Hello,

We sell radio-control parts online under our own label and need a mini analog servo for model aircraft, small arms and walking robots. We expect 100,000 a year. It sits in the middle of our range: not the cheapest, but no luxury part. Most returns on this type are for stripped teeth, shafts that have gone wobbly and leads pulled loose, so please design against those.

It must drop into mounts our customers already own. The body passes a 36 x 15.5 mm cut-out that has a notch for the lead. Four screws on a 42.2 x 7.4 mm pattern hold it, each in a rubber mounting grommet with a neck 4.2 mm across and 2 mm long. The output shaft is on the centre line, 11.5 mm from the lead end. We have 23 mm of depth below the mounting face, and 30 g with the lead is the most we accept. Horns use the standard 25-tooth spline, 5.9 mm across, with an M3 screw. The lead ends in the usual three-way receiver plug, 2.54 mm pitch for 0.64 mm square pins.

At 6 V we want 0.284 N m stalled and 60 degrees in 0.09 s; at 4.8 V, 60 degrees in 0.10 s. It should hold 0.6 kg on a 15 mm horn for long periods, and draw no more than 7.8 W when stalled. Travel is 120 degrees, centred on a 1.5 ms pulse, at 90 degrees per millisecond. Some radios send anything from 0.5 to 2.5 ms, and that mustn't break it. Free play at the horn should stay under 1.5 degrees. It works from -10 to 60 °C and gets splashed now and then.

We understand you have the usual small-mechanism workshop and suppliers: machining, grinding, gear cutting, heat treatment, sheet metal, castings, plastics, rubber, powder metals, electronics assembly, print and catalogue parts.

Regards,
Product manager

---

**What the numbers ask of the drive**

A 15 mm horn turns the stall torque into 0.284 / 0.015 = 19 N of side load on the shaft. The lasting load is 0.6 x 9.81 x 0.015 = 0.088 N m, about a third of stall.

7.8 W at 6 V allows 1.3 A. A brushed iron-core motor of 12 x 13 mm gives 3.6 mN m at that current, of which the bridge leaves about 3.3, and it runs at 18,000 rpm free. With a train efficiency of 0.68, the torque needs a ratio of at least 0.284 / (0.0033 x 0.68) = 127. At 4.8 V the motor runs at about 14,400 rpm and the output needs 100 rpm, so the ratio must stay under 144. I choose 131, near the low end, because the motor also needs time to run up.

**131 to 1 inside a 15 mm body**

The walls leave about 13.1 mm for a wheel. Three stages would need 5.1 each: 46 teeth against 9, or 13.8 mm of pitch diameter in module 0.3. That doesn't fit, and finer teeth would be weakest at the last mesh, where the force is highest. Four stages fit: 9:40, 10:39 and 10:39 in module 0.3, then 16:31 in module 0.4. The largest wheel is 12.7 mm across.

Set in a row, the five shaft lines would span 3 x 7.35 + 9.4 = 31.5 mm before adding the end wheels, against 33.6 mm inside. So the train folds back on itself over three lines. The first and third gears share a middle pin, and the second gear stands above the motor.

The second gear could run on a longer motor shaft. At stall its pinion carries 31 N, 7.9 mm above the motor's nose. On a free-standing 1 mm shaft that is 31 x 7.9 / 0.098 = 2,500 MPa. Instead, a hood on the deck covers the motor pinion and holds a fixed 1.2 mm pin, which the top case supports at its other end. The second gear is shaped like a hat to fit over the hood.

**Teeth against stripping**

The second gear's pinion is the most stressed: 31 / (1.5 mm of full face x 0.3 module x 0.3 form factor) = 230 MPa. The last pinion carries 0.284 / 0.0062 = 46 N plus mesh losses, say 52 N, or about 160 MPa. Acetal gears would be cheaper and quieter but break at around 65 MPa. The compound gears are therefore 42CrMo4 hardened to 45 HRC, and the output gear is stainless 420, since its spline is exposed.

The pinion of each compound gear rises directly from a wider shoulder, leaving no run-out for a hob. At 100,000 a year, metal injection moulding makes wheel and pinion in one piece. The bores are then reamed.

The third gear loads the middle pin from both meshes in the same direction, with 52 + 31 = 83 N. In the 1.5 mm pin that gives about 150 N mm, or 450 MPa, under the 700 MPa or so that a 60 HRC pin lasts in repeated bending. A brass bush holds the pin's upper end.

**Bearings against a wobbly shaft**

Plain holes in the plastic would be cheaper, but wear there becomes the wobble that comes back as returns. Two ball bearings carry the output gear, 7.2 mm apart between centres. The upper one is 6 x 10 x 2.5 mm, in the top case. The lower one is 4 x 7 x 2 mm, pressed into the gear and running on a hollow boss of the deck. With the horn and the mesh both pulling, they see about 45 and 50 N.

**Reading the angle and stopping in time**

A potentiometer beside the output would need its own gears, and their play would enter the loop. I put it under the deck, in line with the output, with its shaft reaching up through the hollow boss. The split shaft end is 1.6 mm over its flats and the gear's slot is 1.52 mm, so it turns without play.

Pulses of 0.5 to 2.5 ms ask for 90 degrees each way; with the analog circuit's errors I estimate -97 to 88 degrees. A lug on the output gear meets the top case at 100 degrees each way, before the potentiometer's own ends at 105. Stall torque presses the lug with 0.284 / 0.0056 = 51 N on about 2.1 mm², or 24 MPa.

**Board, lead and depth**

A board under the motor, with 2 mm of components, would add over 2 mm and use up nearly all of the 23 mm depth. It goes beside the motor and below the potentiometer instead. The analog circuit compares each pulse with a reference set by the potentiometer and drives a four-transistor bridge. Two wires go to the motor and three to the potentiometer.

Without a limit, a jammed linkage would keep 7.8 W shut in a plastic case, which can burn the motor and start a fire. So when the horn has stood still for half a second with the motor above 0.25 A, the board is to cut it back to that current, on average, until the horn reaches its angle or the pulses end. This limit isn't in the model yet, and the board needs it before release. Holding 0.6 kg takes 0.088 / 131 = 0.00067 N m at the motor, or 0.24 A, and friction in the train helps. The heat falls to 6 x 0.25 = 1.5 W. The half second at full current puts 3.9 J into the 2 g rotor, about 5 K over the whole of it.

The three-wire lead leaves through a rubber grommet. A flange inside the wall stops the grommet from pulling out, and its outer face is flush so that the body passes the cut-out.

**Three mouldings and four screws**

An aluminium case would cool the motor better. But the plastic case weighs about 8 g, and aluminium would add about 6 g and break the 30 g limit. PBT with 30% glass, injection moulded, does the job. Splits at the deck and at the cover let the main features draw along the shafts. Lips 0.9 mm high locate both seams. Four 1.4 x 22 mm screws run from the cover through the middle case into the top case.

The ears belong to the top case. Their holes are open to the tips through 2.3 mm throats, so the mounting grommets push in from the end.

**Putting it together**

1. The motor, with its pinion pressed on, goes into the middle case from below and is glued. The potentiometer and its screw, the board and the grommet follow.
2. The first gear is lowered beside the hood and slid 0.85 mm under it. Then the two pins are pressed in.
3. The second, output and third gears follow from above, with grease.
4. The top case comes straight down with its bush and bearing already in place.
5. The neutral is trimmed, then the cover and screws go on.

The same four screws open the gears and the electronics for repair.

**Check against the brief**

- Cut-out: met. The body is 35.6 mm long over its end sticker and 15.0 mm wide.
- Screw pattern, mounting grommets, spline, M3 and plug: met, with 42.2 x 7.4 mm, 4.2 mm holes in 2 mm ears, 25 teeth 5.9 mm across, an M3 thread 5 mm deep, and 2.54 mm pitch for 0.64 mm pins.
- Shaft position: met, at 11.55 mm.
- Depth below the mounting face: met, at 20.3 mm including screw heads that stand 0.3 mm proud.
- Mass: 27 to 30 g with the lead by estimate, so the margin is thin; to be weighed.
- Stall torque: 0.0033 x 131 x 0.68 = 0.29 N m, for half a second at a time. The margin is thin; to be tested.
- Speed: 60 degrees takes 0.073 s at 6 V and 0.091 s at 4.8 V without run-up. The 4.8 V figure leaves only 0.009 s, and running up the rotor adds about 1.8e-8 kg m² x 1,508 rad/s / 0.0026 N m = 0.01 s. A miss is likely, so the motor needs a lighter rotor or more speed; to be tested.
- Stall power: 6 x 1.3 = 7.8 W with the full 6 V on the motor. The bridge's drop lowers this a little, but at -10 °C the winding has 12% less resistance: 7.8 x 0.92 / 0.88 = 8.2 W, missed. The board must cap the current at 1.3 A; to be tested.
- Holding 0.6 kg in 60 °C air: the winding may reach 130 °C by estimate, under its class F limit; to be tested.
- Lasting stall: open until the board has its limit, which is to cut back to about the current that holds 0.6 kg. Before release, a built servo jammed at 6 V in 60 °C air must show that the winding stays under its class F limit; to be tested.
- Travel: met mechanically, with 60 degrees each way inside stops at 100. The centre at 1.5 ms and the 90 degrees per millisecond depend on the board; to be tested.
- Pulses of 0.5 to 2.5 ms: not shown. The estimated -97 degrees is only 3 short of a stop, and a long step to 0.5 ms can overshoot onto one. The circuit's error and the blow on lug and teeth have to be worked out; to be tested.
- Free play: about 0.9 degrees estimated; to be tested.
- Cold and splashes: to be tested. There is no gasket, only lips, grease, the lead's grommet and a 0.13 mm gap round the shaft.
- Lead pull: to be tested. Rubber squeeze alone holds the wires ahead of the solder; if they slip, a clamp behind the grommet must take the pull.
- Stripped teeth: met at stall, with 230 MPa against a yield of about 1,200 MPa. Knocks on the horn are still to be calculated.
- Wobbly shaft: not shown. The bearing loads must be set against the catalogue ratings, and wear tested.
- Cost: not costed.

Two points stay open until the buyer answers: the servo goes limp when the pulses end, and a load well above 0.6 kg on a 15 mm horn can sink after half a second. While the limit is on, the servo also lifts less than it holds: 0.25 A gives 0.00069 x 131 x 0.68 = 0.061 N m, or 0.4 kg on that horn. After a jam has cleared, a heavier load stays off its angle until the command comes back to the horn or the pulses end. The control loop, with its stall limit, also has to be proven on a built board.

design.py (build123d, millimetres) builds the pieces and their assembly, and ends with product, the parts list, where each made piece names the folder of its shop programs. Its other words: bodies: what moves as one, the first standing still; joins: how the copies of a body hold; joints: a tree, each at 0 in the pose drawn; couples: gears, screws, belts and cables; cables: drawn only; order: each copy with the way it comes from, and how far; show: about six seconds of the product at work; part_of: the larger machine; yearly: how many are made in a year; spec: the ratings, loads, sizes and flows of such a product; drives: what moves each axis; tools: tool points with their payload; tolerances: datums, sizes and fits that matter, by piece. Part 1 of 2:

FILE: design.py
"""Mini analog hobby servo, 35.5 x 15 x 29, with a four-stage metal gear train."""
import math
from collections import namedtuple

from build123d import *

# Servo frame: X along the case, Y across it, Z from the bottom cover's outer face up to the spline.

# Case outside
LENGTH, WIDTH, HEIGHT = 35.5, 15.0, 29.0
CORNER_R = 1.2
DRAFT = 0.5
COVER_SEAM, DECK = 1.8, 17.3
TOP_INSET = 0.1  # the top case follows the drafted middle case at their seam
EAR_SPAN, EAR_Z, EAR_T, EAR_R = 48.2, 20.0, 2.0, 0.8
EAR_HOLE, EAR_THROAT, EAR_PITCH = 4.2, 2.3, (42.2, 7.4)
SHOULDER_Z, LEDGE_Z = 25.7, 28.6
LEDGE_FROM, LEDGE_TO, LEDGE_STEP = -10.2, 9.2, (9.7, 27.7)
CROWN_X, CROWN_W, CROWN_L, CROWN_FOOT = 0.4, 13.0, 27.2, 31.2
PAD_X, PAD_L, PAD_H = 7.4, 8.2, 0.4
BOSS_D, BOSS_TOP = 11.2, 29.7
EDGE_R, BLEND_R = 0.2, 0.3
SEAM_CHAMFER, COVER_CHAMFER = 0.15, 0.5
SCREW_PITCH = (32.2, 11.8)  # leaves 0.8 of wall outside each tunnel
SCREW_D, SCREW_L, HEAD_D, HEAD_H = 1.4, 22.0, 2.5, 1.2
HEAD_SEAT, NOTCH_R = 0.9, 1.35
DIMPLE_D, DIMPLE_H, SPRUE_D = 2.0, 0.15, 1.0
LABEL_L, LABEL_W, LABEL_R, STICKER_D, STICKER_Z, FILM = 7.3, 11.6, 0.5, 7.4, 5.7, 0.1

# Case inside
WALL, TOP_WALL, RIB, FLOOR = 0.95, 0.9, 0.9, 1.3  # TOP_WALL counts from the full size, inset included
DECK_T = 1.4
UNDER_DECK = DECK - DECK_T
LIP_T, LIP_H, LIP_PLAY, LEAD_IN = 0.8, 0.9, 0.03, 0.3
TUNNEL_D, PILOT_D, PILOT_DEPTH, SCREW_BOSS_R = 1.5, 1.2, 6.8, 1.6
GEAR_ROOM_TOP, ROOF = 24.6, 27.8
STEEL_R, ROOT_R = 0.4, 0.25  # radii on a core's upright corners and round its end

# Gear train: module, teeth, profile shift, tip diameter and thinning; 131 to 1 in all
# The shifts of each pair cancel, and the pinions are topped to leave a land of a third of the module or more
Gear = namedtuple("Gear", "module teeth shift tip thinning")
MOTOR_PINION, FIRST_WHEEL = Gear(0.3, 9, 0.4, 3.48, 0.02), Gear(0.3, 40, -0.4, 12.34, 0.02)
FIRST_PINION, SECOND_WHEEL = Gear(0.3, 10, 0.35, 3.76, 0.02), Gear(0.3, 39, -0.35, 12.08, 0.02)
SECOND_PINION, THIRD_WHEEL = Gear(0.3, 10, 0.4, 3.78, 0.015), Gear(0.3, 39, -0.4, 12.06, 0.015)
THIRD_PINION, OUTPUT_WHEEL = Gear(0.4, 16, 0.55, 7.62, 0.015), Gear(0.4, 31, -0.55, 12.7, 0.015)
PRESSURE_ANGLE, BREAK = 20, 0.1
OUTPUT_X = -6.2
MIDDLE_X = OUTPUT_X + OUTPUT_WHEEL.module * (OUTPUT_WHEEL.teeth + THIRD_PINION.teeth) / 2
MOTOR_X = MIDDLE_X + FIRST_WHEEL.module * (FIRST_WHEEL.teeth + MOTOR_PINION.teeth) / 2
MIDDLE_PIN_D, MIDDLE_PIN_L, MIDDLE_PIN_Z = 1.5, 12.0, 15.7
SECOND_PIN_D, SECOND_PIN_L, SECOND_PIN_Z = 1.2, 8.0, 19.8
PIN_PRESS, PIN_PLAY, PIN_FLOAT = 0.015, 0.01, 0.3  # a pin is tight in the middle case; gears and top case slide on it
MIDDLE_BORE, SECOND_BORE = MIDDLE_PIN_D + PIN_PLAY, SECOND_PIN_D + PIN_PLAY
FIRST_Z, FIRST_FACE, FIRST_PINION_FACE = 17.5, 0.8, 1.8
SECOND_Z, SECOND_FACE, SECOND_PINION_FACE = 18.75, 1.0, 2.55
HAT_D, HAT_BORE, HAT_DEPTH, HAT_H = 6.8, 5.8, 2.75, 4.25
THIRD_Z, THIRD_FACE, THIRD_PINION_FACE = 20.15, 1.7, 3.6
MOTOR_PINION_Z, MOTOR_PINION_FACE, MOTOR_PINION_BORE = 17.1, 1.6, 0.985
THRUST_D, THRUST_H = 3.0, 0.1  # the middle gears run between a pad of the deck and the bush, which stands as proud
BUSH_D, BUSH_L, BUSH_PRESS = 3.5, 2.0, 0.03
HOOD_D, HOOD_BORE, HOOD_ROOF, HOOD_TOP, HOOD_MOUTH = 5.55, 3.95, 19.0, 21.4, 0.9

# Output
SPLINE_TEETH, SPLINE_D, SPLINE_ROOT, SPLINE_LAND = 25, 5.9, 5.3, 0.12  # standard 25-tooth servo spline, 5.9 across
SPLINE_L, SPLINE_TOP, SPLINE_CHAMFER = 4.1, 33.6, 0.35
HORN_THREAD, HORN_THREAD_L, HORN_DRILL, HORN_DRILL_L = 3.0, 5.0, 2.5, 6.5  # M3 for the horn screw
UPPER_BEARING, UPPER_Z = (6.0, 10.0, 2.5), 25.7  # MR106
LOWER_BEARING, LOWER_Z = (4.0, 7.0, 2.0), 18.75  # MR74
JOURNAL_D, RECESS_D = UPPER_BEARING[0] - 0.005, LOWER_BEARING[1] - 0.01  # seats on the output gear: g5, pushed on by hand; N7, pressed
SEAT_D, SPIGOT_D = UPPER_BEARING[1] - 0.03, LOWER_BEARING[0] - 0.02  # seats in the case: pressed above, sliding below
OUTPUT_Z, OUTPUT_FACE, OUTPUT_HUB_D, COLLAR_D = 20.25, 3.0, 8.8, 6.5
RELIEF, END_PLAY, SHAFT_HOLE = 0.2, 0.2, 6.2
SLOT_W, SLOT_L, SLOT_DEPTH = 1.52, 3.4, 2.0  # squeezes the potentiometer's split shaft, so that it turns without play
STOP_ANGLE, STOP_W, STOP_REACH, STOP_TOP, STOP_T = 100, 2.0, 6.3, 25.3, 2.0  # a lug on the output wheel and its two shoulders
TRAVEL = 60

# Motor, potentiometer and board
MOTOR_D, MOTOR_L, MOTOR_CAP, MOTOR_NOSE_D, MOTOR_NOSE_H = 12.0, 13.0, 1.6, 4.0, 0.8
MOTOR_SHAFT_D, ROTOR_D, MOTOR_TAG_Y, MOTOR_TAG_H, PEG_D, PEG_PITCH = 1.0, 8.6, 3.9, 1.3, 1.2, 8.0
NOSE_SEAT, MOTOR_POST_D, MOTOR_POST_PITCH = MOTOR_NOSE_D + 0.02, 1.4, 8.6
POT_W, POT_H, POT_PILOT_D, POT_PILOT_H = 9.0, 3.6, 3.2, 0.6
POT_SHAFT_D, POT_FLATS, POT_SLIT, POT_SLIT_L = 2.2, 1.6, 0.4, 3.2
POT_PITCH, POT_TAG_X, POT_TAG_DROP = 2.2, -5.4, 1.6
POT_SCREW_AT, POT_SCREW_D, POT_SCREW_L, POT_SCREW_PILOT = (-0.1, 2.6), 1.7, 4.0, 1.4
POT_HEAD_D, POT_WASHER_D, POT_WASHER_T = 3.0, 5.0, 0.4
POT_CLAMP = 0.2  # the screw's boss ends so far short of the potentiometer's back
BOARD_L, BOARD_W, BOARD_T, BOARD_R, BOARD_X, BOARD_Z = 18.4, 12.7, 0.8, 0.5, -5.1, 7.2
LEDGE_XS = (OUTPUT_X - 5.0, OUTPUT_X + 5.0)
TONGUE_L, TONGUE_W = 2.1, 8.0  # the board reaches in between two screw bosses
HOLE_X = BOARD_L / 2 - 1.3
LEAD_HOLES = [(HOLE_X, y) for y in (2.0, 0, -2.0)]  # ground, plus, signal
POT_HOLES = [(-HOLE_X - TONGUE_L, y) for y in (POT_PITCH, 0, -POT_PITCH)]
MOTOR_HOLES = [(HOLE_X, y) for y in (-4.3, 4.3)]
LEAD_HOLE_D, WIRE_HOLE_D = 0.9, 0.7

# Lead, grommet and plug
LEAD_D, WIRE_D = 1.2, 0.6
NOTCH_W, NOTCH_H, GROMMET_FLANGE, GROMMET_RIM, GROMMET_SQUEEZE = 5.2, 2.8, 0.8, 0.6, 0.15
LEAD_GRIP, LEAD_WEB = 0.1, 0.5  # the grommet's bore is so much under each wire; the slit that joins the three
LEAD_Z = COVER_SEAM + NOTCH_H / 2
PLUG_L, PLUG_W, PLUG_T, PLUG_REAR_L, PLUG_REAR_W = 13.5, 7.5, 2.6, 5.0, 7.8  # JR-type servo plug
PLUG_PITCH, PLUG_PIN, PLUG_CAVITY = 2.54, 0.9, 1.8  # takes 0.64 square pins at 2.54
PLUG_WINDOW, PLUG_FINGER, CRIMP_Y = (3.4, 5.2), 3.0, (7.0, 11.0)
PLUG_AT = (36.9, -25.4)
LEAD_ROUTE = [  # place, heading and lean of the ribbon on its way to the plug
    ((-22.3, 0.8, 6.6), 88, 0), ((-21.5, 11, 4.5), 80, 10), ((-19.6, 24, 4), 80, 25), ((-16.4, 37, 4), 70, 25), ((-3, 60, 3), 45, -20),
    ((20, 68, 1.3), -15, -70), ((37, 44, 0.6), -90, -90), ((36.9, 13, 0.7), -90, -90), ((36.9, 0, 1.0), -90, -90)]

UP = (Align.CENTER, Align.CENTER, Align.MIN)
DOWN = (Align.CENTER, Align.CENTER, Align.MAX)


def level(z):
    return Plane.XY.offset(z)


def tooth_gaps(gear, z, uncut=0):
    """The gaps between involute teeth, as a sketch at height z, with a tooth centred on +X; so many gaps on -X are left uncut."""
    module, teeth, shift, tip, thinning = gear
    alpha, pitch_r = math.radians(PRESSURE_ANGLE), module * teeth / 2
    base_r, root_r = pitch_r * math.cos(alpha), pitch_r - module * (1.25 - shift)
    foot_r, end_r = root_r + 0.2 * module, tip / 2 + 0.05 * module
    start_r = max(base_r, foot_r)
    width = module * (math.pi / 2 - 2 * shift * math.tan(alpha)) + thinning

    def flank(r, side):
        roll = math.acos(min(base_r / r, 1))
        turn = width / (2 * pitch_r) - (math.tan(alpha) - alpha) + (math.tan(roll) - roll)
        return r * math.cos(turn), side * r * math.sin(turn)

    radii = [start_r + (end_r - start_r) * share for share in (0, 0.15, 0.4, 0.7, 1)]
    with BuildSketch() as gap:
        with BuildLine():
            flanks = [Spline([flank(r, side) for r in radii]) for side in (1, -1)]
            feet = [(line @ 0) * (foot_r / start_r) for line in flanks]
            Polyline(flanks[0] @ 1, (end_r + module / 2, 0), flanks[1] @ 1)
            ThreePointArc(feet[0], (root_r, 0), feet[1])
            if start_r > foot_r:
                for line, foot in zip(flanks, feet):
                    Line(line @ 0, foot)
        make_face()
    pitch, count = 360 / teeth, teeth - uncut
    with BuildSketch(level(z)) as gaps:
        with PolarLocations(0, count, start_angle=pitch / 2 - count // 2 * pitch, angular_range=count * pitch):
            add(gap.sketch)
    return gaps.sketch


def chamfered(points):
    """The (diameter, z) corners of a closed half section; a third number on a corner chamfers it."""
    corners = []
    for k, (d, z, *cut) in enumerate(points):
        if not cut:
            corners.append((d, z))
            continue
        for other in (points[k - 1], points[(k + 1) % len(points)]):
            share = cut[0] / math.hypot((other[0] - d) / 2, other[1] - z)
            corners.append((d + (other[0] - d) * share, z + (other[1] - z) * share))
    return corners


def section(points):
    """Half section of a round piece, to be revolved about Z."""
    with BuildSketch(Plane.XZ) as half:
        with BuildLine():
            Polyline([(d / 2, z) for d, z in chamfered(points)], close=True)
        make_face()
    return half.sketch


def drafted(plan, start, end, angle=DRAFT, radius=0):
    """A plan extruded from height start, where it has its size, to end, where draft has narrowed it and radius rounds it."""
    solids = []
    for island in plan.faces():
        with BuildPart(mode=Mode.PRIVATE) as prism:
            extrude(level(start) * island, amount=abs(end - start), dir=(0, 0, end - start))
            sides = [face for face in prism.faces() if abs(face.normal_at().Z) < 0.5]
            draft(sides, level(start), math.copysign(angle, end - start))
            if radius:
                fillet(prism.edges().group_by(Axis.Z)[-1 if end > start else 0], radius)
        solids += prism.solids()
    return solids


def bore(steps, x):
    """A stepped round body from (diameter, z) corners, on the case's centre plane at x."""
    with BuildPart(mode=Mode.PRIVATE) as body:
        revolve(section([(0, steps[0][1]), *steps, (0, steps[-1][1])]), Axis.Z)
    return body.part.moved(Pos(x, 0))


def blind(d, z, depth, x, lead=LEAD_IN):
    """A blind seat with a lead-in, from z upward (downward if depth is negative)."""
    return bore([(d + 2 * lead, z), (d, z + math.copysign(lead, depth)), (d, z + depth)], x)


def case_plan(inset=0):
    with BuildSketch() as plan:
        RectangleRounded(LENGTH - 2 * inset, WIDTH - 2 * inset, CORNER_R - inset)
    return plan.sketch


def room(wall, inset=0):
    """Plan of the inside of the case, between its walls and four screw bosses."""
    with BuildSketch() as plan:
        Rectangle(LENGTH - 2 * (wall + inset), WIDTH - 2 * (wall + inset))
        with GridLocations(*SCREW_PITCH, 2, 2):
            Circle(SCREW_BOSS_R + inset, mode=Mode.SUBTRACT)
        fillet(plan.vertices(), STEEL_R)
    return plan.sketch


def lip_plan(wall, gap_x, gap_l, gap_w):
    """A locating lip that follows the inside of a wall, but for one gap."""
    with BuildSketch() as plan:
        add(room(wall, LIP_PLAY))
        add(room(wall, LIP_PLAY + LIP_T), mode=Mode.SUBTRACT)
        with Locations((gap_x, 0)):
            Rectangle(gap_l, gap_w, mode=Mode.SUBTRACT)
    return plan.sketch


def make_top_case():
    half, stop_z, seat_top = LENGTH / 2, OUTPUT_Z + OUTPUT_FACE + END_PLAY + 0.15, UPPER_Z + UPPER_BEARING[2]
    with BuildPart() as case:
        # Body with its ramped shoulders
        add(drafted(case_plan(TOP_INSET), EAR_Z, HEIGHT))
        with BuildSketch(Plane.XZ):
            Polygon((-half, EAR_Z), (half, EAR_Z), (half, SHOULDER_Z), LEDGE_STEP, (LEDGE_TO, LEDGE_Z),
                    (LEDGE_FROM, LEDGE_Z), (-half, SHOULDER_Z), align=None)
        extrude(amount=WIDTH, both=True, mode=Mode.INTERSECT)
        fillet(case.edges().filter_by(lambda edge: min(v.Z for v in edge.vertices()) > EAR_Z + 1 and edge.length < WIDTH - 1
                                      or abs(edge.center().Y) > 1 and edge.center().Z > SHOULDER_Z), EDGE_R)
        add(drafted(case_plan(TOP_INSET), EAR_Z, DECK))
        chamfer(case.edges().group_by(Axis.Z)[0], SEAM_CHAMFER)
        # Crown, label pad and shaft boss
        with BuildSketch(level(SHOULDER_Z)), Locations((CROWN_X, 0)):
            Rectangle(CROWN_FOOT, CROWN_W + 0.1)
        with BuildSketch(level(HEIGHT)), Locations((CROWN_X, 0)):
            Rectangle(CROWN_L, CROWN_W)
        loft(ruled=True)
        fillet(case.edges().group_by(Axis.Z)[-1], EDGE_R)
        with BuildSketch(mode=Mode.PRIVATE) as pad:
            with Locations((PAD_X, 0)):
                RectangleRounded(PAD_L + 0.1, CROWN_W - 0.1, 0.3)
        add(drafted(pad.sketch, HEIGHT - EDGE_R, HEIGHT + PAD_H, 8))
        with Locations((OUTPUT_X, 0, HEIGHT)):
            Cone(BOSS_D / 2, BOSS_D / 2 - 0.15, BOSS_TOP - HEIGHT, align=UP)
        fillet(case.edges().filter_by(GeomType.CIRCLE).filter_by(lambda edge: edge.radius > BOSS_D / 3 and edge.is_closed), BLEND_R)
        # Ears, each with two open holes and a blend above its root
        with BuildSketch(mode=Mode.PRIVATE) as ears:
            RectangleRounded(EAR_SPAN, WIDTH - 2 * TOP_INSET, EAR_R)
            with GridLocations(*EAR_PITCH, 2, 2):
                Circle(EAR_HOLE / 2, mode=Mode.SUBTRACT)
            with GridLocations(EAR_SPAN, EAR_PITCH[1], 2, 2):
                Rectangle(EAR_SPAN - EAR_PITCH[0], EAR_THROAT, mode=Mode.SUBTRACT)
            fillet(ears.vertices().filter_by(lambda v: abs(v.X) > EAR_SPAN / 2 - 0.1 and abs(v.Y) < WIDTH / 2 - 1), 2 * EDGE_R)
        add(drafted(ears.sketch, EAR_Z, EAR_Z + EAR_T))
        with BuildSketch(Plane.XZ):
            span = LENGTH - 2 * TOP_INSET + 2 * BLEND_R
            with Locations((0, EAR_Z + EAR_T + BLEND_R)):
                Rectangle(span, BLEND_R, align=(Align.CENTER, Align.MAX))
                with GridLocations(span, 0, 2, 1):
                    Circle(BLEND_R, mode=Mode.SUBTRACT)
        extrude(amount=WIDTH / 2 - CORNER_R, both=True)
        # Gear room
        add(drafted(room(TOP_WALL), DECK, GEAR_ROOM_TOP, radius=ROOT_R), mode=Mode.SUBTRACT)
        with BuildSketch(mode=Mode.PRIVATE) as upper_room:
            with Locations((CROWN_X, 0)):
                RectangleRounded(CROWN_L - 0.4, CROWN_W - 1.8, 2)
            with Locations(((LEDGE_FROM + LEDGE_TO) / 2 - 0.5, 0)):
                RectangleRounded(LEDGE_TO - LEDGE_FROM + 1, WIDTH - 2 * TOP_WALL - 0.16, STEEL_R)
        add(drafted(upper_room.sketch, GEAR_ROOM_TOP - 0.3, UPPER_Z), mode=Mode.SUBTRACT)
        # Coring round the bearing seat and the pin bosses
        with BuildSketch(mode=Mode.PRIVATE) as coring:
            with Locations((CROWN_X, 0)):
                RectangleRounded(CROWN_L - 1.4, CROWN_W - 1.9, 1.7)
            Rectangle(LENGTH, 1.2, mode=Mode.SUBTRACT)
            for x, d in ((OUTPUT_X, SEAT_D), (MIDDLE_X, BUSH_D), (MOTOR_X, SECOND_PIN_D)):
                with Locations((x, 0)):
                    Circle(d / 2 + 1.1, mode=Mode.SUBTRACT)
            with Locations((OUTPUT_X + 4.4, 0)):
                Rectangle(LENGTH, WIDTH, align=(Align.MAX, Align.CENTER), mode=Mode.SUBTRACT)
            offset(amount=-STEEL_R)
            offset(amount=STEEL_R)
        add(drafted(coring.sketch, UPPER_Z, ROOF, radius=ROOT_R), mode=Mode.SUBTRACT)
        # Seat for the upper bearing, and two shoulders beside it that the output gear's lug meets flat
        add(bore([(SEAT_D + 2 * LEAD_IN, UPPER_Z), (SEAT_D, UPPER_Z + LEAD_IN), (SEAT_D, seat_top), (SEAT_D - 1.4, seat_top),
                  (SEAT_D - 1.4, seat_top + RELIEF), (SHAFT_HOLE, seat_top + RELIEF), (SHAFT_HOLE, BOSS_TOP)], OUTPUT_X), mode=Mode.SUBTRACT)
        with BuildSketch(mode=Mode.PRIVATE) as stops:
            for side in (1, -1):
                with Locations(Pos(OUTPUT_X, 0) * Rot(0, 0, side * (180 - STOP_ANGLE)) * Pos(STOP_REACH - 0.35, -side * (STOP_W + STOP_T) / 2)):
                    Rectangle(2.7, STOP_T)
            with Locations((OUTPUT_X, 0)):
                Circle(UPPER_BEARING[1] / 2 + 0.05, mode=Mode.SUBTRACT)
        add(drafted(stops.sketch, UPPER_Z + LEAD_IN, stop_z))
        # Seats for the pin bush and the second pin; screw pilots
        add(blind(BUSH_D, UPPER_Z, BUSH_L - THRUST_H, MIDDLE_X), mode=Mode.SUBTRACT)
        add(bore([(MIDDLE_PIN_D + 0.4, UPPER_Z), (MIDDLE_PIN_D + 0.4, MIDDLE_PIN_Z + MIDDLE_PIN_L + PIN_FLOAT)], MIDDLE_X), mode=Mode.SUBTRACT)
        add(blind(SECOND_BORE, UPPER_Z, SECOND_PIN_Z + SECOND_PIN_L + PIN_FLOAT - UPPER_Z, MOTOR_X), mode=Mode.SUBTRACT)
        with GridLocations(*SCREW_PITCH, 2, 2):
            add(blind(PILOT_D, DECK, PILOT_DEPTH, 0, 0.15), mode=Mode.SUBTRACT)
    return case.part


def make_middle_case():
    board_top, stop_x = BOARD_Z + BOARD_T, BOARD_X + BOARD_L / 2 + 0.15
    boss_top, pot_room, pot_pilot = LOWER_Z + LOWER_BEARING[2], POT_W + 0.2, POT_PILOT_D + 0.03
    with BuildPart() as case:
        add(drafted(case_plan(), COVER_SEAM, DECK))
        chamfer(case.edges().group_by(Axis.Z)[0] + case.edges().group_by(Axis.Z)[-1], SEAM_CHAMFER)
        add(drafted(room(WALL), COVER_SEAM, UNDER_DECK, radius=ROOT_R), mode=Mode.SUBTRACT)
        # Cradle for the motor, boss under the middle pin, ledges and end stops for the board
        with BuildSketch(mode=Mode.PRIVATE) as cradle:
            with Locations((MOTOR_X, 0)):
                Circle(MOTOR_D / 2 + RIB + 0.2)
            with Locations((MOTOR_X - 3.5, 0)):
                Rectangle(12, WIDTH, align=(Align.MIN, Align.CENTER))
            Rectangle(LENGTH - 1.6, WIDTH - 1.4, mode=Mode.INTERSECT)
        add(drafted(cradle.sketch, UNDER_DECK, board_top + 1.5))
        add(bore([(MIDDLE_PIN_D + 2 * RIB, UNDER_DECK), (MIDDLE_PIN_D + 2 * RIB - BREAK, MIDDLE_PIN_Z - RIB)], MIDDLE_X))
        with BuildSketch(mode=Mode.PRIVATE) as ledges:
            with Locations(*[(x, 0) for x in LEDGE_XS]), GridLocations(0, WIDTH - 2.9, 1, 2):
                Rectangle(RIB + 0.1, 1.7)
        add(drafted(ledges.sketch, UNDER_DECK, board_top))
        with BuildSketch(mode=Mode.PRIVATE) as end_stops:
            with Locations((stop_x + RIB / 2, 0)), GridLocations(0, WIDTH - 2.7, 1, 2):
                Rectangle(RIB + 0.15, 1.5)
        add(drafted(end_stops.sketch, UNDER_DECK, BOARD_Z - 0.5))
        add(bore([(MOTOR_D + 0.2 + LEAD_IN, board_top + 1.5), (MOTOR_D + 0.2, board_top + 1.5 + LEAD_IN), (MOTOR_D + 0.08, UNDER_DECK - LEAD_IN),
                  (MOTOR_D + 0.08 - 2 * LEAD_IN, UNDER_DECK)], MOTOR_X), mode=Mode.SUBTRACT)
        # Pegs that clock the motor; frame that clocks the potentiometer, and a boss for its screw that ends just short of its back
        with Locations((MOTOR_X, 0, UNDER_DECK)), GridLocations(0, PEG_PITCH, 1, 2):
            Cone(PEG_D / 2 - 0.15, PEG_D / 2 - 0.03, 0.7, align=DOWN)
        with BuildSketch(mode=Mode.PRIVATE) as frame:
            with Locations((OUTPUT_X, 0)):
                Rectangle(pot_room + 2 * RIB, pot_room + 2 * RIB)
                Rectangle(pot_room, pot_room, mode=Mode.SUBTRACT)
        add(drafted(frame.sketch, UNDER_DECK, UNDER_DECK - 1.2, 2))
        with BuildSketch(mode=Mode.PRIVATE) as screw_boss:
            with Locations(POT_SCREW_AT):
                Circle(POT_SCREW_D + 0.05)
            with Locations((OUTPUT_X, 0)):
                Rectangle(pot_room, WIDTH, mode=Mode.SUBTRACT)
        add(drafted(screw_boss.sketch, UNDER_DECK, UNDER_DECK - POT_H + POT_CLAMP))
        # Deck: locating lip, thrust pad, boss for the lower bearing, hood over the motor pinion
        add(drafted(lip_plan(TOP_WALL, MIDDLE_X - 0.5, 9.5, WIDTH), DECK, DECK + LIP_H, 3))
        add(bore([(THRUST_D + BREAK, DECK), (THRUST_D, DECK + THRUST_H)], MIDDLE_X))
        add(bore([(SPIGOT_D + 0.9, DECK), (SPIGOT_D + 0.8, LOWER_Z), (SPIGOT_D, LOWER_Z), (SPIGOT_D, boss_top - 0.2), (SPIGOT_D - 0.4, boss_top)], OUTPUT_X))
        with Locations((OUTPUT_X + SPIGOT_D / 2 + 0.05, 0, DECK)):
            Box(1, SPIGOT_D, LOWER_Z - DECK, align=(Align.MIN, Align.CENTER, Align.MIN), mode=Mode.SUBTRACT)
        with BuildSketch(mode=Mode.PRIVATE) as hood:
            with Locations((MOTOR_X, 0)):
                Circle(HOOD_D / 2)
            with Locations((MOTOR_X - HOOD_MOUTH, 0)):
                Rectangle(HOOD_D, HOOD_D + 1, align=(Align.MAX, Align.CENTER), mode=Mode.SUBTRACT)
        add(drafted(hood.sketch, DECK, HOOD_TOP - 0.2))
        add(bore([(HOOD_BORE - 0.15, HOOD_ROOF), (HOOD_BORE - 0.3, HOOD_TOP)], MOTOR_X))
        add(bore([(NOSE_SEAT + 2 * LEAD_IN, UNDER_DECK), (NOSE_SEAT, UNDER_DECK + LEAD_IN), (NOSE_SEAT, DECK - 0.4), (HOOD_BORE, DECK),
                  (HOOD_BORE - 0.15, HOOD_ROOF)], MOTOR_X), mode=Mode.SUBTRACT)
        # Pin seats, seat for the potentiometer's pilot with the way for its shaft, screw pilot and screw tunnels
        add(blind(SECOND_PIN_D - PIN_PRESS, HOOD_TOP, SECOND_PIN_Z - HOOD_TOP, MOTOR_X, 0.15), mode=Mode.SUBTRACT)
        add(blind(MIDDLE_PIN_D - PIN_PRESS, DECK + THRUST_H, MIDDLE_PIN_Z - DECK - THRUST_H, MIDDLE_X, 0.15), mode=Mode.SUBTRACT)
        add(bore([(pot_pilot + 2 * RELIEF, UNDER_DECK), (pot_pilot, UNDER_DECK + RELIEF), (pot_pilot, UNDER_DECK + POT_PILOT_H),
                  (POT_SHAFT_D + 0.28, UNDER_DECK + POT_PILOT_H + LEAD_IN), (POT_SHAFT_D + 0.18, boss_top)], OUTPUT_X), mode=Mode.SUBTRACT)
        with Locations(POT_SCREW_AT):
            add(blind(POT_SCREW_PILOT, UNDER_DECK - POT_H + POT_CLAMP, POT_H + DECK_T, 0, 0.15), mode=Mode.SUBTRACT)
        with GridLocations(*SCREW_PITCH, 2, 2):
            Cylinder(TUNNEL_D / 2, DECK, align=UP, mode=Mode.SUBTRACT)
        # Notch for the grommet
        with BuildSketch(Plane.YZ.offset(-LENGTH / 2)):
            with Locations((0, LEAD_Z)):
                Trapezoid(NOTCH_W + 0.15, NOTCH_H, 87)
        extrude(amount=WALL + 0.3, mode=Mode.SUBTRACT)
    return case.part


def make_bottom_cover():
    with BuildPart() as cover:
        add(drafted(case_plan(), COVER_SEAM, 0, 2))
        chamfer(cover.edges().group_by(Axis.Z)[0], COVER_CHAMFER)
        chamfer(cover.edges().group_by(Axis.Z)[-1], SEAM_CHAMFER)
        # Open seats for the screw heads
        with BuildSketch(mode=Mode.PRIVATE) as notches:
            with GridLocations(SCREW_PITCH[0] + 2 * NOTCH_R, SCREW_PITCH[1] + 2 * NOTCH_R, 2, 2):
                RectangleRounded(4 * NOTCH_R, 4 * NOTCH_R, NOTCH_R)
        add(drafted(notches.sketch, 0, HEAD_SEAT, 2), mode=Mode.SUBTRACT)
        with GridLocations(*SCREW_PITCH, 2, 2):
            Cylinder(TUNNEL_D / 2, COVER_SEAM, align=UP, mode=Mode.SUBTRACT)
        # Dimple round the gate
        with BuildSketch():
            Circle(DIMPLE_D / 2)
            Circle(SPRUE_D / 2, mode=Mode.SUBTRACT)
        extrude(amount=DIMPLE_H, mode=Mode.SUBTRACT)
        # Recess, locating lip and four posts that keep the board on its ledges
        add(drafted(room(WALL, LIP_PLAY + LIP_T), COVER_SEAM, FLOOR, 2, ROOT_R), mode=Mode.SUBTRACT)
        add(drafted(lip_plan(WALL, -LENGTH / 2, 5, NOTCH_W + 2 * GROMMET_RIM + 0.2), COVER_SEAM, COVER_SEAM + LIP_H, 3))
        with BuildSketch(mode=Mode.PRIVATE) as posts:
            with Locations(*[(x, 0) for x in LEDGE_XS]), GridLocations(0, WIDTH - 2 * WALL - 1.5, 1, 2):
                RectangleRounded(1.6, 1.2, 0.3)
        add(drafted(posts.sketch, FLOOR, BOARD_Z - END_PLAY, 1))
        # Two posts that keep the motor in its cradle, and a rib behind the grommet
        with Locations((MOTOR_X, 0, FLOOR)), GridLocations(MOTOR_POST_PITCH, 0, 2, 1):
            Cone(MOTOR_POST_D / 2, MOTOR_POST_D / 2 - 0.05, UNDER_DECK - MOTOR_L - END_PLAY - FLOOR, align=UP)
        with BuildSketch(mode=Mode.PRIVATE) as rib:
            with Locations((WALL + GROMMET_FLANGE - LENGTH / 2, 0)):
                Rectangle(RIB, NOTCH_W, align=(Align.MIN, Align.CENTER))
        add(drafted(rib.sketch, FLOOR, LEAD_Z - LEAD_D / 2 - RELIEF, 1))
    return cover.part


def make_output_gear(stock=0):
    """Wheel, stop lug, journal and spline in one, with z = 0 on the face of its hub. With stock on the bearing seats it is the moulding, before it is tapped."""
    seat_d, recess, journal_d = RECESS_D - 2 * stock, LOWER_BEARING[2], JOURNAL_D + 2 * stock
    wheel, journal, top = OUTPUT_Z - LOWER_Z, UPPER_Z - END_PLAY - LOWER_Z, SPLINE_TOP - LOWER_Z
    journal_top, spline = journal + END_PLAY + UPPER_BEARING[2], top - SPLINE_L
    with BuildPart() as gear:
        # Hub, wheel, collar and journal
        revolve(section([(OUTPUT_HUB_D - 0.05, 0, BREAK), (OUTPUT_HUB_D, wheel), (OUTPUT_WHEEL.tip, wheel), (OUTPUT_WHEEL.tip, wheel + OUTPUT_FACE, 2 * BREAK),
                         (COLLAR_D + 0.04, wheel + OUTPUT_FACE), (COLLAR_D, journal), (journal_d, journal), (journal_d, journal_top),
                         (SPLINE_D + 0.03, journal_top + LEAD_IN), (SPLINE_D + 0.01, spline), (0, spline),
                         (0, recess + RELIEF), (LOWER_BEARING[1] - 1.2, recess + RELIEF), (LOWER_BEARING[1] - 1.2, recess), (seat_d, recess),
                         (seat_d, LEAD_IN - stock), (LOWER_BEARING[1] + 2 * LEAD_IN - 0.2, 0)]), Axis.Z)
        extrude(tooth_gaps(OUTPUT_WHEEL, wheel, uncut=3), amount=OUTPUT_FACE, mode=Mode.SUBTRACT)
        # Stop lug, on the part of the rim that never comes into mesh
        with BuildSketch(mode=Mode.PRIVATE) as lug:
            Circle(STOP_REACH)
            Rectangle(OUTPUT_WHEEL.tip, STOP_W, align=(Align.MAX, Align.CENTER), mode=Mode.INTERSECT)
        add(drafted(lug.sketch, wheel + OUTPUT_FACE - LEAD_IN, STOP_TOP - LOWER_Z))
        # Spline, with a chamfered end
        with BuildSketch(mode=Mode.PRIVATE) as star:
            pitch, land = 2 * math.pi / SPLINE_TEETH, SPLINE_LAND / SPLINE_D
            tooth = ((SPLINE_D, -land), (SPLINE_D, land), (SPLINE_ROOT, pitch / 2 - land), (SPLINE_ROOT, pitch / 2 + land))
            Polygon([(d / 2 * math.cos(k * pitch + turn), d / 2 * math.sin(k * pitch + turn)) for k in range(SPLINE_TEETH) for d, turn in tooth], align=None)
        add(drafted(star.sketch, spline, top))
        revolve(section([(SPLINE_D - 2 * SPLINE_CHAMFER - 0.1, top), (SPLINE_D + 0.1, top), (SPLINE_D + 0.1, top - SPLINE_CHAMFER - 0.1)]), Axis.Z, mode=Mode.SUBTRACT)
        # Slot for the potentiometer, with a lead-in
        with BuildSketch(level(recess + RELIEF)):
            SlotOverall(SLOT_L, SLOT_W)
        extrude(amount=SLOT_DEPTH, mode=Mode.SUBTRACT)
        chamfer(gear.edges(Select.LAST).group_by(Axis.Z)[0], LEAD_IN)
        if stock:
            add(bore([(HORN_THREAD + 2 * BREAK, top), (HORN_DRILL - 0.2, top - 0.45), (HORN_DRILL - 0.3, top - HORN_THREAD_L)], 0), mode=Mode.SUBTRACT)
        else:
            add(bore([(HORN_THREAD + 2 * BREAK, top), (HORN_THREAD, top - BREAK), (HORN_THREAD, top - HORN_THREAD_L), (HORN_DRILL, top - HORN_THREAD_L),
                      (HORN_DRILL, top - HORN_DRILL_L), (0.01, top - HORN_DRILL_L - 0.3 * HORN_DRILL)], 0), mode=Mode.SUBTRACT)
    return gear.part


def way_through(final, cored, length):
    """The corners of a gear's bore, downward: as reamed, or as cored if that is given. Its chamfered mouths are moulded."""
    d = cored or final
    mouth = BREAK + (final - d) / 2
    return [(d, length, mouth), (d, 0, mouth)]


# Each compound gear is one piece, with z = 0 on the flat of its wheel and its pinion upward
def make_motor_pinion(cored=0):
    with BuildPart() as pinion:
        revolve(section([(MOTOR_PINION.tip, 0), (MOTOR_PINION.tip, MOTOR_PINION_FACE, BREAK), *way_through(MOTOR_PINION_BORE, cored, MOTOR_PINION_FACE)]), Axis.Z)
        extrude(tooth_gaps(MOTOR_PINION, 0), amount=MOTOR_PINION_FACE, mode=Mode.SUBTRACT)
    return pinion.part


def make_first_gear(cored=0):
    top = FIRST_FACE + FIRST_PINION_FACE
    with BuildPart() as gear:
        revolve(section([(FIRST_WHEEL.tip, 0), (FIRST_WHEEL.tip, FIRST_FACE), (FIRST_PINION.tip, FIRST_FACE), (FIRST_PINION.tip, top, 2 * BREAK),
                         *way_through(MIDDLE_BORE, cored, top)]), Axis.Z)
        extrude(tooth_gaps(FIRST_WHEEL, 0), amount=FIRST_FACE, mode=Mode.SUBTRACT)
        extrude(tooth_gaps(FIRST_PINION, FIRST_FACE), amount=FIRST_PINION_FACE, mode=Mode.SUBTRACT)
    return gear.part


def make_second_gear(cored=0):
    """A hat that covers the hood of the motor pinion."""
    top = HAT_H + SECOND_PINION_FACE
    upper, (bore_d, _, mouth) = way_through(SECOND_BORE, cored, top)
    with BuildPart() as gear:
        revolve(section([(SECOND_WHEEL.tip, 0), (SECOND_WHEEL.tip, SECOND_FACE), (HAT_D, SECOND_FACE, 2 * BREAK), (HAT_D - 0.06, HAT_H, 2 * BREAK),
                         (SECOND_PINION.tip, HAT_H), (SECOND_PINION.tip, top, 2 * BREAK), upper, (bore_d, HAT_DEPTH, mouth),
                         (HAT_BORE - 0.05, HAT_DEPTH, 2 * BREAK), (HAT_BORE, 0, BREAK)]), Axis.Z)
        extrude(tooth_gaps(SECOND_WHEEL, 0), amount=SECOND_FACE, mode=Mode.SUBTRACT)
        extrude(tooth_gaps(SECOND_PINION, HAT_H).rotate(Axis.Z, 180 / SECOND_PINION.teeth), amount=SECOND_PINION_FACE, mode=Mode.SUBTRACT)
    return gear.part


def make_third_gear(cored=0):
    top = THIRD_FACE + THIRD_PINION_FACE
    with BuildPart() as gear:
        revolve(section([(THIRD_WHEEL.tip, 0), (THIRD_WHEEL.tip, THIRD_FACE, BREAK), (THIRD_PINION.tip, THIRD_FACE), (THIRD_PINION.tip, top, 2 * BREAK),
                         *way_through(MIDDLE_BORE, cored, top)]), Axis.Z)
        extrude(tooth_gaps(THIRD_WHEEL, 0), amount=THIRD_FACE, mode=Mode.SUBTRACT)
        extrude(tooth_gaps(THIRD_PINION, THIRD_FACE).rotate(Axis.Z, 180 / THIRD_PINION.teeth), amount=THIRD_PINION_FACE, mode=Mode.SUBTRACT)
    return gear.part


# The bush as turned: the corners of its outside upward, then those of its bore downward
BUSH_BLANK = ([(BUSH_D + BUSH_PRESS, 0, BREAK), (BUSH_D + BUSH_PRESS, BUSH_L, LEAD_IN)], [(MIDDLE_BORE, BUSH_L, BREAK), (MIDDLE_BORE, 0, LEAD_IN)])


def make_pin_bush():
    with BuildPart() as bush:
        revolve(section(BUSH_BLANK[0] + BUSH_BLANK[1]), Axis.Z)
    return bush.part


def pan_screw(d, length, head_d, tip):
    """Thread-forming pan head screw with a cross recess; tip is the length and the end diameter of its point."""
    with BuildPart(mode=Mode.PRIVATE) as screw:
        with BuildSketch(Plane.XZ):
            with BuildLine():
                Polyline((head_d / 2, 0.5), (head_d / 2, 0), (d / 2, 0), (d / 2, tip[0] - length), (tip[1] / 2, -length), (0, -length),
                         (0, HEAD_H), (head_d / 2 - 0.75, HEAD_H))
                RadiusArc((head_d / 2 - 0.75, HEAD_H), (head_d / 2, 0.5), 0.85)
            make_face()
        revolve(axis=Axis.Z)
        for plane in (Plane.XZ, Plane.YZ):
            with BuildSketch(plane):
                Polygon((-0.8, HEAD_H), (-0.25, 0.35), (0.25, 0.35), (0.8, HEAD_H), align=None)
            extrude(amount=0.18, both=True, mode=Mode.SUBTRACT)
    return screw.part


def make_case_screw():
    return pan_screw(SCREW_D, SCREW_L, HEAD_D, (1.1, 0.3))


def make_potentiometer_screw():
    """Its washer head overlaps the potentiometer's back.."""
    with BuildPart() as screw:
        add(pan_screw(POT_SCREW_D, POT_SCREW_L, POT_HEAD_D, (0.4, 1.2)))
        revolve(section([(POT_HEAD_D - 0.4, 0), (POT_WASHER_D, 0), (POT_WASHER_D, POT_WASHER_T, BREAK), (POT_HEAD_D - 0.4, POT_WASHER_T)]), Axis.Z)
    return screw.part


def make_type_label():
    with BuildPart() as label:
        with BuildSketch():
            RectangleRounded(LABEL_L, LABEL_W, LABEL_R)
        extrude(amount=FILM)
    return label.part


def make_round_sticker():
    with BuildPart() as sticker:
        Cylinder(STICKER_D / 2, FILM, align=UP)
    return sticker.part


def lead_section():
    """The bore of the grommet, which follows the ribbon's three wires."""
    with BuildSketch() as outline:
        Rectangle(2 * LEAD_D, LEAD_WEB)
        with GridLocations(LEAD_D, 0, 3, 1):
            Circle((LEAD_D - LEAD_GRIP) / 2)
    return outline.sketch


def make_grommet():
    """Strain relief, squeezed a fifth between notch, cover and lead, and flush outside: z runs out of the case from the wall's outer face.."""
    foot = -NOTCH_H / 2 - GROMMET_SQUEEZE
    with BuildPart() as grommet:
        for rim, corner, start, length in ((GROMMET_SQUEEZE, 0.1, -WALL, WALL), (GROMMET_RIM, 0.5, -WALL - GROMMET_FLANGE, GROMMET_FLANGE)):
            with BuildSketch(level(start)):
                with Locations((0, foot)):
                    RectangleRounded(NOTCH_W + 2 * rim, NOTCH_H + GROMMET_SQUEEZE + rim, corner, align=(Align.CENTER, Align.MIN))
            extrude(amount=length)
        extrude(lead_section(), amount=2 * WALL, both=True, mode=Mode.SUBTRACT)
    return grommet.part


def make_control_board():
    with BuildPart() as board:
        with BuildSketch() as outline:
            Rectangle(BOARD_L, BOARD_W)
            with Locations((-BOARD_L / 2, 0)):
                Rectangle(TONGUE_L, TONGUE_W, align=(Align.MAX, Align.CENTER))
            fillet(outline.vertices(), BOARD_R)
            with Locations(*LEAD_HOLES):
                Circle(LEAD_HOLE_D / 2, mode=Mode.SUBTRACT)
            with Locations(*POT_HOLES, *MOTOR_HOLES):
                Circle(WIRE_HOLE_D / 2, mode=Mode.SUBTRACT)
        extrude(amount=BOARD_T)
    return board.part


def make_motor_can():
    """Can with its magnets, nose bearing, end cap and two solder tags; the front face lies on z = 0."""
    way, rear = MOTOR_SHAFT_D + 0.04, -MOTOR_L
    with BuildPart() as can:
        revolve(section([(way, MOTOR_NOSE_H), (MOTOR_NOSE_D, MOTOR_NOSE_H, 2 * BREAK), (MOTOR_NOSE_D, 0), (MOTOR_D, 0, 0.4), (MOTOR_D, rear, 2 * BREAK),
                         (MOTOR_NOSE_D, rear), (MOTOR_NOSE_D - 0.4, rear - 0.7), (way, rear - 0.7), (way, rear + MOTOR_CAP),
                         (ROTOR_D + 0.4, rear + MOTOR_CAP), (ROTOR_D + 0.4, -1.2), (way, -1.2)]), Axis.Z)
        with GridLocations(0, PEG_PITCH, 1, 2):
            Cylinder(PEG_D / 2, 0.9, align=DOWN, mode=Mode.SUBTRACT)
        with Locations((0, 0, rear)), GridLocations(0, 2 * MOTOR_TAG_Y, 1, 2):
            Box(0.3, 1.2, MOTOR_TAG_H, align=DOWN)
    return can.part


def make_motor_rotor():
    """Shaft with its three-pole armature and commutator."""
    front = MOTOR_PINION_Z + MOTOR_PINION_FACE - UNDER_DECK
    with BuildPart() as rotor:
        revolve(section([(0, front), (MOTOR_SHAFT_D, front, BREAK), (MOTOR_SHAFT_D, -1.3), (2.4, -1.3), (2.4, -2), (ROTOR_D, -2), (ROTOR_D, -9),
                         (2.4, -9), (2.4, MOTOR_CAP + 0.1 - MOTOR_L), (MOTOR_SHAFT_D, MOTOR_CAP + 0.1 - MOTOR_L), (MOTOR_SHAFT_D, -MOTOR_L - 0.6), (0, -MOTOR_L - 0.6)]), Axis.Z)
        with Locations((0, 0, -2)), PolarLocations(ROTOR_D / 2, 3):
            Box(3, 1, 7, align=DOWN, mode=Mode.SUBTRACT)
    return rotor.part


def make_potentiometer_body():
    """Its front face lies on z = 0, with a pilot round the shaft; three solder tags leave on -X and turn down."""
    with BuildPart() as body:
        with BuildSketch():
            RectangleRounded(POT_W, POT_W, 0.8)
        extrude(amount=-POT_H)
        chamfer(body.edges().group_by(Axis.Z)[-1], 2 * BREAK)
        add(bore([(POT_PILOT_D, 0), (POT_PILOT_D, POT_PILOT_H - BREAK), (POT_PILOT_D - 2 * BREAK, POT_PILOT_H)], 0))
        add(bore([(POT_SHAFT_D + 0.06, POT_PILOT_H), (POT_SHAFT_D + 0.06, -1.2), (7, -1.2), (7, -2.6)], 0), mode=Mode.SUBTRACT)
        with Locations((POT_TAG_X, 0, 1 - POT_H)), GridLocations(0, POT_PITCH, 1, 3):
            Box(-POT_TAG_X - POT_W / 2, 0.9, 0.3, align=(Align.MIN, Align.CENTER, Align.MAX))
            Box(0.3, 0.9, 1 + POT_TAG_DROP, align=DOWN)
    return body.part


def make_potentiometer_shaft():
    """Wiper disc and shaft, whose split end springs into the slot of the output gear with its two flats."""
    flats = LOWER_Z + LOWER_BEARING[2] - UNDER_DECK
    top = flats + SLOT_DEPTH
    with BuildPart() as shaft:
        add(bore([(6.6, -2.55), (6.6, -1.25), (POT_SHAFT_D, -1.25), (POT_SHAFT_D, top)], 0))
        with Locations((0, 0, flats)), GridLocations(0, POT_FLATS + 1, 1, 2):
            Box(POT_SHAFT_D + 1, 1, SLOT_DEPTH, align=UP, mode=Mode.SUBTRACT)
        chamfer(shaft.edges().filter_by(GeomType.LINE).group_by(Axis.Z)[-1], LEAD_IN)
        with Locations((0, 0, top)):
            Box(POT_SHAFT_D + 1, POT_SLIT, POT_SLIT_L, align=DOWN, mode=Mode.SUBTRACT)
    return shaft.part


def inner_ring(bore_d, outside_d, width):
    rim = bore_d + (outside_d - bore_d) * 0.27
    with BuildPart() as ring:
        revolve(section([(bore_d, 0, BREAK), (rim, 0), (rim, width), (bore_d, width, BREAK)]), Axis.Z)
    return ring.part


def outer_ring(bore_d, outside_d, width):
    cage, rim = bore_d + (outside_d - bore_d) * 0.27 + 0.04, bore_d + (outside_d - bore_d) * 0.73
    with BuildPart() as ring:
        revolve(section([(cage, 0.25), (rim, 0.25), (rim, 0), (outside_d, 0, BREAK), (outside_d, width, BREAK), (rim, width),
                         (rim, width - 0.25), (cage, width - 0.25)]), Axis.Z)
    return ring.part


def make_upper_bearing_inner_ring():
    return inner_ring(*UPPER_BEARING)


def make_upper_bearing_outer_ring():
    return outer_ring(*UPPER_BEARING)


def make_lower_bearing_inner_ring():
    return inner_ring(*LOWER_BEARING)


def make_lower_bearing_outer_ring():
    return outer_ring(*LOWER_BEARING)


def dowel(d, length):
    with BuildPart() as pin:
        revolve(section([(0, 0), (d, 0, d / 10), (d, length, d / 10), (0, length)]), Axis.Z)
    return pin.part


def make_middle_pin():
    return dowel(MIDDLE_PIN_D, MIDDLE_PIN_L)


def make_second_pin():
    return dowel(SECOND_PIN_D, SECOND_PIN_L)


def make_plug_housing():
    """It lies on z = 0, with its mating face on y = 0 and its three latch fingers up."""
    front, skin = PLUG_L - PLUG_REAR_L, (PLUG_T - PLUG_CAVITY) / 2
    along = (Align.CENTER, Align.MIN, Align.CENTER)
    with BuildPart() as housing:
        with Locations((0, 0, PLUG_T / 2)):
            Box(PLUG_W, front, PLUG_T, align=along)
        chamfer(housing.edges().filter_by(Axis.Y).group_by(Axis.Z)[-1], 0.2)
        with Locations((0, front, PLUG_T / 2)):
            Box(PLUG_REAR_W, PLUG_REAR_L, PLUG_T, align=along)
        with GridLocations(PLUG_PITCH, 0, 3, 1):
            with Locations((0, 0, PLUG_T / 2)):
                Box(PLUG_PIN, 1, PLUG_PIN, align=along, mode=Mode.SUBTRACT)
            with Locations((0, 0.8, PLUG_T / 2)):
                Box(PLUG_CAVITY, PLUG_L, PLUG_CAVITY, align=along, mode=Mode.SUBTRACT)
            with Locations((0, PLUG_WINDOW[0], PLUG_T - skin / 2)):
                Box(PLUG_CAVITY, PLUG_WINDOW[1] - PLUG_WINDOW[0], skin, align=along, mode=Mode.SUBTRACT)
            with Locations((0, PLUG_WINDOW[1], PLUG_T - skin - 0.15)):
                Box(PLUG_CAVITY - 0.4, 0.8, 0.3, align=along)  # the finger's barb
        chamfer([edge for mouth in housing.faces().sort_by(Axis.Y)[0].inner_wires() for edge in mouth.edges()], LEAD_IN)
        with Locations((0, PLUG_WINDOW[1] - 0.4, PLUG_T - skin / 2)):  # slits between the fingers, and beside them
            for pitch, width in ((PLUG_PITCH, PLUG_PITCH - PLUG_CAVITY + 0.1), (2 * PLUG_PITCH + PLUG_CAVITY - 0.2, 0.3)):
                with GridLocations(pitch, 0, 2, 1):
                    Box(width, PLUG_FINGER + 0.4, skin + 0.02, align=along, mode=Mode.SUBTRACT)
    return housing.part

def make_plug_contact():
    """Box socket with its crimp barrel; y = 0 is its mouth."""
    box, along = PLUG_CAVITY - 0.04, (Align.CENTER, Align.MIN, Align.CENTER)
    with BuildPart() as contact:
        Box(box, PLUG_WINDOW[1] - 0.86, box, align=along)
        Box(0.64, PLUG_WINDOW[1] - 1.5, 0.64, align=along, mode=Mode.SUBTRACT)
        with Locations((0, 1, -box / 2 + 0.12)):
            Box(1, 9, 0.24, align=along)
        with Locations((0, CRIMP_Y[0], 0)):
            Cylinder(box / 2 - 0.05, CRIMP_Y[1] - CRIMP_Y[0], rotation=(-90, 0, 0), align=UP)
        with Locations((0, CRIMP_Y[1] - 2, 0)):
            Cylinder(LEAD_D / 2 + 0.02, 2, rotation=(-90, 0, 0), align=UP, mode=Mode.SUBTRACT)
    return contact.part


SERVO = Pos(0, 0, WIDTH / 2) * Rot(90, 0, 0)
PLUG = Pos(*PLUG_AT)
FLIP = Rot(180, 0, 0)
THIRD_TOP = THIRD_Z + THIRD_PINION_FACE + THIRD_FACE


def on_axis(x, z):
    """A place on one of the three shaft lines."""
    return SERVO * Pos(x, 0, z)


if __name__ == "__main__":
    screw, contact = make_case_screw(), make_plug_contact()
    assembly = Compound(children=[
        SERVO * make_middle_case(),  # Middle case-1
        SERVO * make_top_case(),  # Top case-1
        SERVO * make_bottom_cover(),  # Bottom cover-1
        *[SERVO * Pos(0, 0, HEAD_SEAT) * corner * FLIP * screw for corner in GridLocations(*SCREW_PITCH, 2, 2)],  # Case screw
        on_axis(MOTOR_X, UNDER_DECK) * make_motor_can(),  # Motor can-1
        on_axis(MOTOR_X, UNDER_DECK) * make_motor_rotor(),  # Motor rotor-1
        on_axis(MOTOR_X, MOTOR_PINION_Z + MOTOR_PINION_FACE) * FLIP * make_motor_pinion(),  # Motor pinion-1
        on_axis(MIDDLE_X, FIRST_Z) * make_first_gear(),  # First gear-1
        on_axis(MOTOR_X, SECOND_Z) * make_second_gear(),  # Second gear-1
        on_axis(MIDDLE_X, THIRD_TOP) * FLIP * make_third_gear(),  # Third gear-1
        on_axis(OUTPUT_X, LOWER_Z) * make_output_gear(),  # Output gear-1
        on_axis(MIDDLE_X, MIDDLE_PIN_Z) * make_middle_pin(),  # Middle pin-1
        on_axis(MOTOR_X, SECOND_PIN_Z) * make_second_pin(),  # Second pin-1
        on_axis(MIDDLE_X, UPPER_Z - THRUST_H) * make_pin_bush(),  # Pin bush-1
        on_axis(OUTPUT_X, UPPER_Z) * make_upper_bearing_inner_ring(),  # Upper bearing inner ring-1
        on_axis(OUTPUT_X, UPPER_Z) * make_upper_bearing_outer_ring(),  # Upper bearing outer ring-1
        on_axis(OUTPUT_X, LOWER_Z) * make_lower_bearing_inner_ring(),  # Lower bearing inner ring-1
        on_axis(OUTPUT_X, LOWER_Z) * make_lower_bearing_outer_ring(),  # Lower bearing outer ring-1
        on_axis(OUTPUT_X, UNDER_DECK) * make_potentiometer_body(),  # Potentiometer body-1
        on_axis(OUTPUT_X, UNDER_DECK) * make_potentiometer_shaft(),  # Potentiometer shaft-1
        SERVO * Pos(*POT_SCREW_AT, UNDER_DECK - POT_H) * FLIP * make_potentiometer_screw(),  # Potentiometer screw-1
        SERVO * Pos(BOARD_X, 0, BOARD_Z) * make_control_board(),  # Control board-1
        SERVO * Plane((-LENGTH / 2, 0, LEAD_Z), (0, -1, 0), (-1, 0, 0)).location * make_grommet(),  # Grommet-1
        SERVO * Pos(PAD_X, 0, HEIGHT + PAD_H) * make_type_label(),  # Type label-1
        SERVO * Pos(LENGTH / 2 - (STICKER_Z - COVER_SEAM) * math.tan(math.radians(DRAFT)), 0, STICKER_Z) * Rot(0, 90 - DRAFT, 0) * make_round_sticker(),  # Round sticker-1
        PLUG * make_plug_housing(),  # Plug housing-1
        *[PLUG * Pos(way * PLUG_PITCH, 0.82, PLUG_T / 2) * contact for way in (-1, 0, 1)],  # Plug contact
    ])


def point(x, y, z, frame=SERVO):
    return list((frame * Pos(x, y, z)).position)


def way(x, y, z):
    return [x, -z, y]


def put(*copies, side=1, travel=12):
    """A step of the order: along the shafts, from the spline's side or (-1) from the cover's."""
    return {"put": list(copies), "from": way(0, 0, side), "travel": travel}


def lead_wire(k, colour):
    """One wire of the ribbon, from its hole in the board through the grommet to its contact."""
    (hole_x, hole_y), side, bend = LEAD_HOLES[k], 1 - k, BOARD_Z - LEAD_Z
    x, across = BOARD_X + hole_x, side * LEAD_D
    route = [(point(x, hole_y, BOARD_Z), way(0, 0, -1)), (point(x - bend, across, LEAD_Z), way(-1, 0, 0)),
             (point(-LENGTH / 2 - GROMMET_FLANGE, across, LEAD_Z), way(-1, 0, 0))]
    for (px, py, pz), heading, lean in LEAD_ROUTE:
        turn, tilt = math.radians(heading), math.radians(lean)
        spread = Vector(-math.sin(turn) * math.sin(tilt), math.cos(turn) * math.sin(tilt), math.cos(tilt))
        route.append((list(Vector(px, py, pz) + spread * across), [math.cos(turn), math.sin(turn), 0]))
    route += [(point(-side * PLUG_PITCH, y, PLUG_T / 2, PLUG), [0, -1, 0]) for y in (PLUG_L + 0.5, CRIMP_Y[1] - 1.1)]
    return {"d": LEAD_D, "finish": colour + " plastic", "through": [["case", at, toward] for at, toward in route]}


def motor_wire(k, colour):
    (hole_x, hole_y), tag_y, low = MOTOR_HOLES[k], (2 * k - 1) * MOTOR_TAG_Y, UNDER_DECK - MOTOR_L - 0.85
    route = [(point(MOTOR_X - 0.15, tag_y, low), way(-1, 0, 0)), (point(MOTOR_X - 5, tag_y, low), way(-1, 0, 0)),
             (point(BOARD_X + hole_x, hole_y, BOARD_Z), way(0, 0, 1))]
    return {"d": WIRE_D, "finish": colour + " plastic", "through": [["case", at, toward] for at, toward in route]}


def sensor_wire(k, colour):
    """From its tag out under the potentiometer and back in a loop, over 30 long, which lets the board lie beside the case."""
    (hole_x, y), top, bend = POT_HOLES[k], BOARD_Z + BOARD_T, 1.9
    start, end, turn = OUTPUT_X + POT_TAG_X + 0.15, BOARD_X + hole_x, OUTPUT_X + POT_W / 2 - 0.2
    out, back = UNDER_DECK - POT_H - POT_TAG_DROP + 0.6, top + bend
    route = [(point(start, y, out), way(1, 0, 0)), (point(turn, y - bend, out), way(1, 0, 0)), (point(turn + bend, y, (out + back) / 2), way(0, 1, -0.35)),
             (point(turn, y + bend, back), way(-1, 0, 0)), (point(end + bend, y, back), way(-1, 0, 0)), (point(end, y, top), way(0, 0, -1))]
    return {"d": WIRE_D, "finish": colour + " plastic", "through": [["case", at, toward] for at, toward in route]}


def shaft_line(name, x, z, **more):
    return {"name": name, "type": "hinge", "on": "case", "moves": name, "at": point(x, 0, z), "axis": way(0, 0, 1), **more}


def mesh(follows, drive, pinion, wheel, between):
    return {"follows": follows, "drive": drive, "ratio": -wheel.teeth / pinion.teeth, "between": between}


def bore_band(d, length, band, flat_r=0):
    """A reamed bore, gauged from the flat of its piece."""
    return {"datums": [[flat_r or d / 2 + 0.5, 0, 0], [0, 0, length - 0.5]], "features": [{"at": [d / 2, 0, length - 0.5], "size": band}]}


def seat(x, z, d, band, position=None):
    """A round face of a case, on one of the three shaft lines."""
    return {"at": [x, d / 2, z], "size": [-band, band], **({"position": position} if position else {})}


MOTOR = "brushed DC motor 12 x 13, iron core, 6 V, 18000 rpm, stall 0.0036 N m at 1.3 A, class F winding, spark varistor"
POTENTIOMETER = "servo potentiometer 9 mm, 5k linear, 210 deg, split and flatted shaft"
SERVO_PLUG = "servo plug JR type, 3 ways, 2.54 mm pitch, crimped sockets, 3 A"
UPPER, LOWER = "ball bearing MR106, 6 x 10 x 2.5", "ball bearing MR74, 4 x 7 x 2"
CASE = {"material": "PBT-GF30", "finish": "#232326 plastic"}
GEAR = {"material": "alloy steel 42CrMo4", "finish": "steel"}
PIN = {"material": "bearing steel 100Cr6", "finish": "steel"}
SCREWS = [f"Case screw-{k}" for k in range(1, 5)]

product = {
    "name": "Mini analog hobby servo",
    "yearly": 100000,
    "part_of": "radio-controlled model or small robot",
    "pieces": {
        "Top case": {"folder": "top_case", **CASE},
        "Middle case": {"folder": "middle_case", **CASE},
        "Bottom cover": {"folder": "bottom_cover", **CASE},
        "Output gear": {"folder": "output_gear", "material": "stainless steel 420", "finish": "steel"},
        "Third gear": {"folder": "third_gear", **GEAR},
        "Second gear": {"folder": "second_gear", **GEAR},
        "First gear": {"folder": "first_gear", **GEAR},
        "Motor pinion": {"folder": "motor_pinion", **GEAR},
        "Pin bush": {"folder": "pin_bush", "material": "brass C360", "finish": "brass"},
        "Control board": {"folder": "control_board", "material": "FR4", "finish": "green plastic"},
        "Grommet": {"folder": "grommet", "material": "rubber NBR", "finish": "black rubber"},
        "Type label": {"folder": "type_label", "material": "PET", "finish": "#d8384a plastic"},
        "Round sticker": {"folder": "round_sticker", "material": "PET", "finish": "#12a05e plastic"},
        "Case screw": {"bought": f"thread-forming pan head screw for plastics {SCREW_D:g} x {SCREW_L:g}, cross recess", "material": "steel",
                       "finish": "blackened steel", "grams": 0.26,
                       "threads": [{"male": True, "d": SCREW_D, "pitch": -0.45, "from": [0, 0, 7 - SCREW_L], "to": [0, 0, -SCREW_L]}]},
        "Potentiometer screw": {"bought": f"thread-forming washer head screw for plastics {POT_SCREW_D:g} x {POT_SCREW_L:g}, cross recess", "material": "steel",
                                "finish": "zinc steel", "grams": 0.15,
                                "threads": [{"male": True, "d": POT_SCREW_D, "pitch": -0.6, "from": [0, 0, 0], "to": [0, 0, -POT_SCREW_L]}]},
        "Middle pin": {"bought": f"hardened and ground steel pin {MIDDLE_PIN_D:g} h6 x {MIDDLE_PIN_L:g}, 60 HRC", **PIN, "grams": 0.17},
        "Second pin": {"bought": f"hardened and ground steel pin {SECOND_PIN_D:g} h6 x {SECOND_PIN_L:g}, 60 HRC", **PIN, "grams": 0.07},
        "Upper bearing inner ring": {"bought": UPPER, "material": "bearing steel 100Cr6", "finish": "steel", "grams": 0.2},
        "Upper bearing outer ring": {"bought": UPPER, "material": "bearing steel 100Cr6", "finish": "steel", "grams": 0.36},
        "Lower bearing inner ring": {"bought": LOWER, "material": "bearing steel 100Cr6", "finish": "steel", "grams": 0.08},
        "Lower bearing outer ring": {"bought": LOWER, "material": "bearing steel 100Cr6", "finish": "steel", "grams": 0.15},
        "Motor can": {"bought": MOTOR, "material": "steel", "finish": "zinc steel", "grams": 4.6},
        "Motor rotor": {"bought": MOTOR, "material": "steel", "finish": "copper", "grams": 2.0},
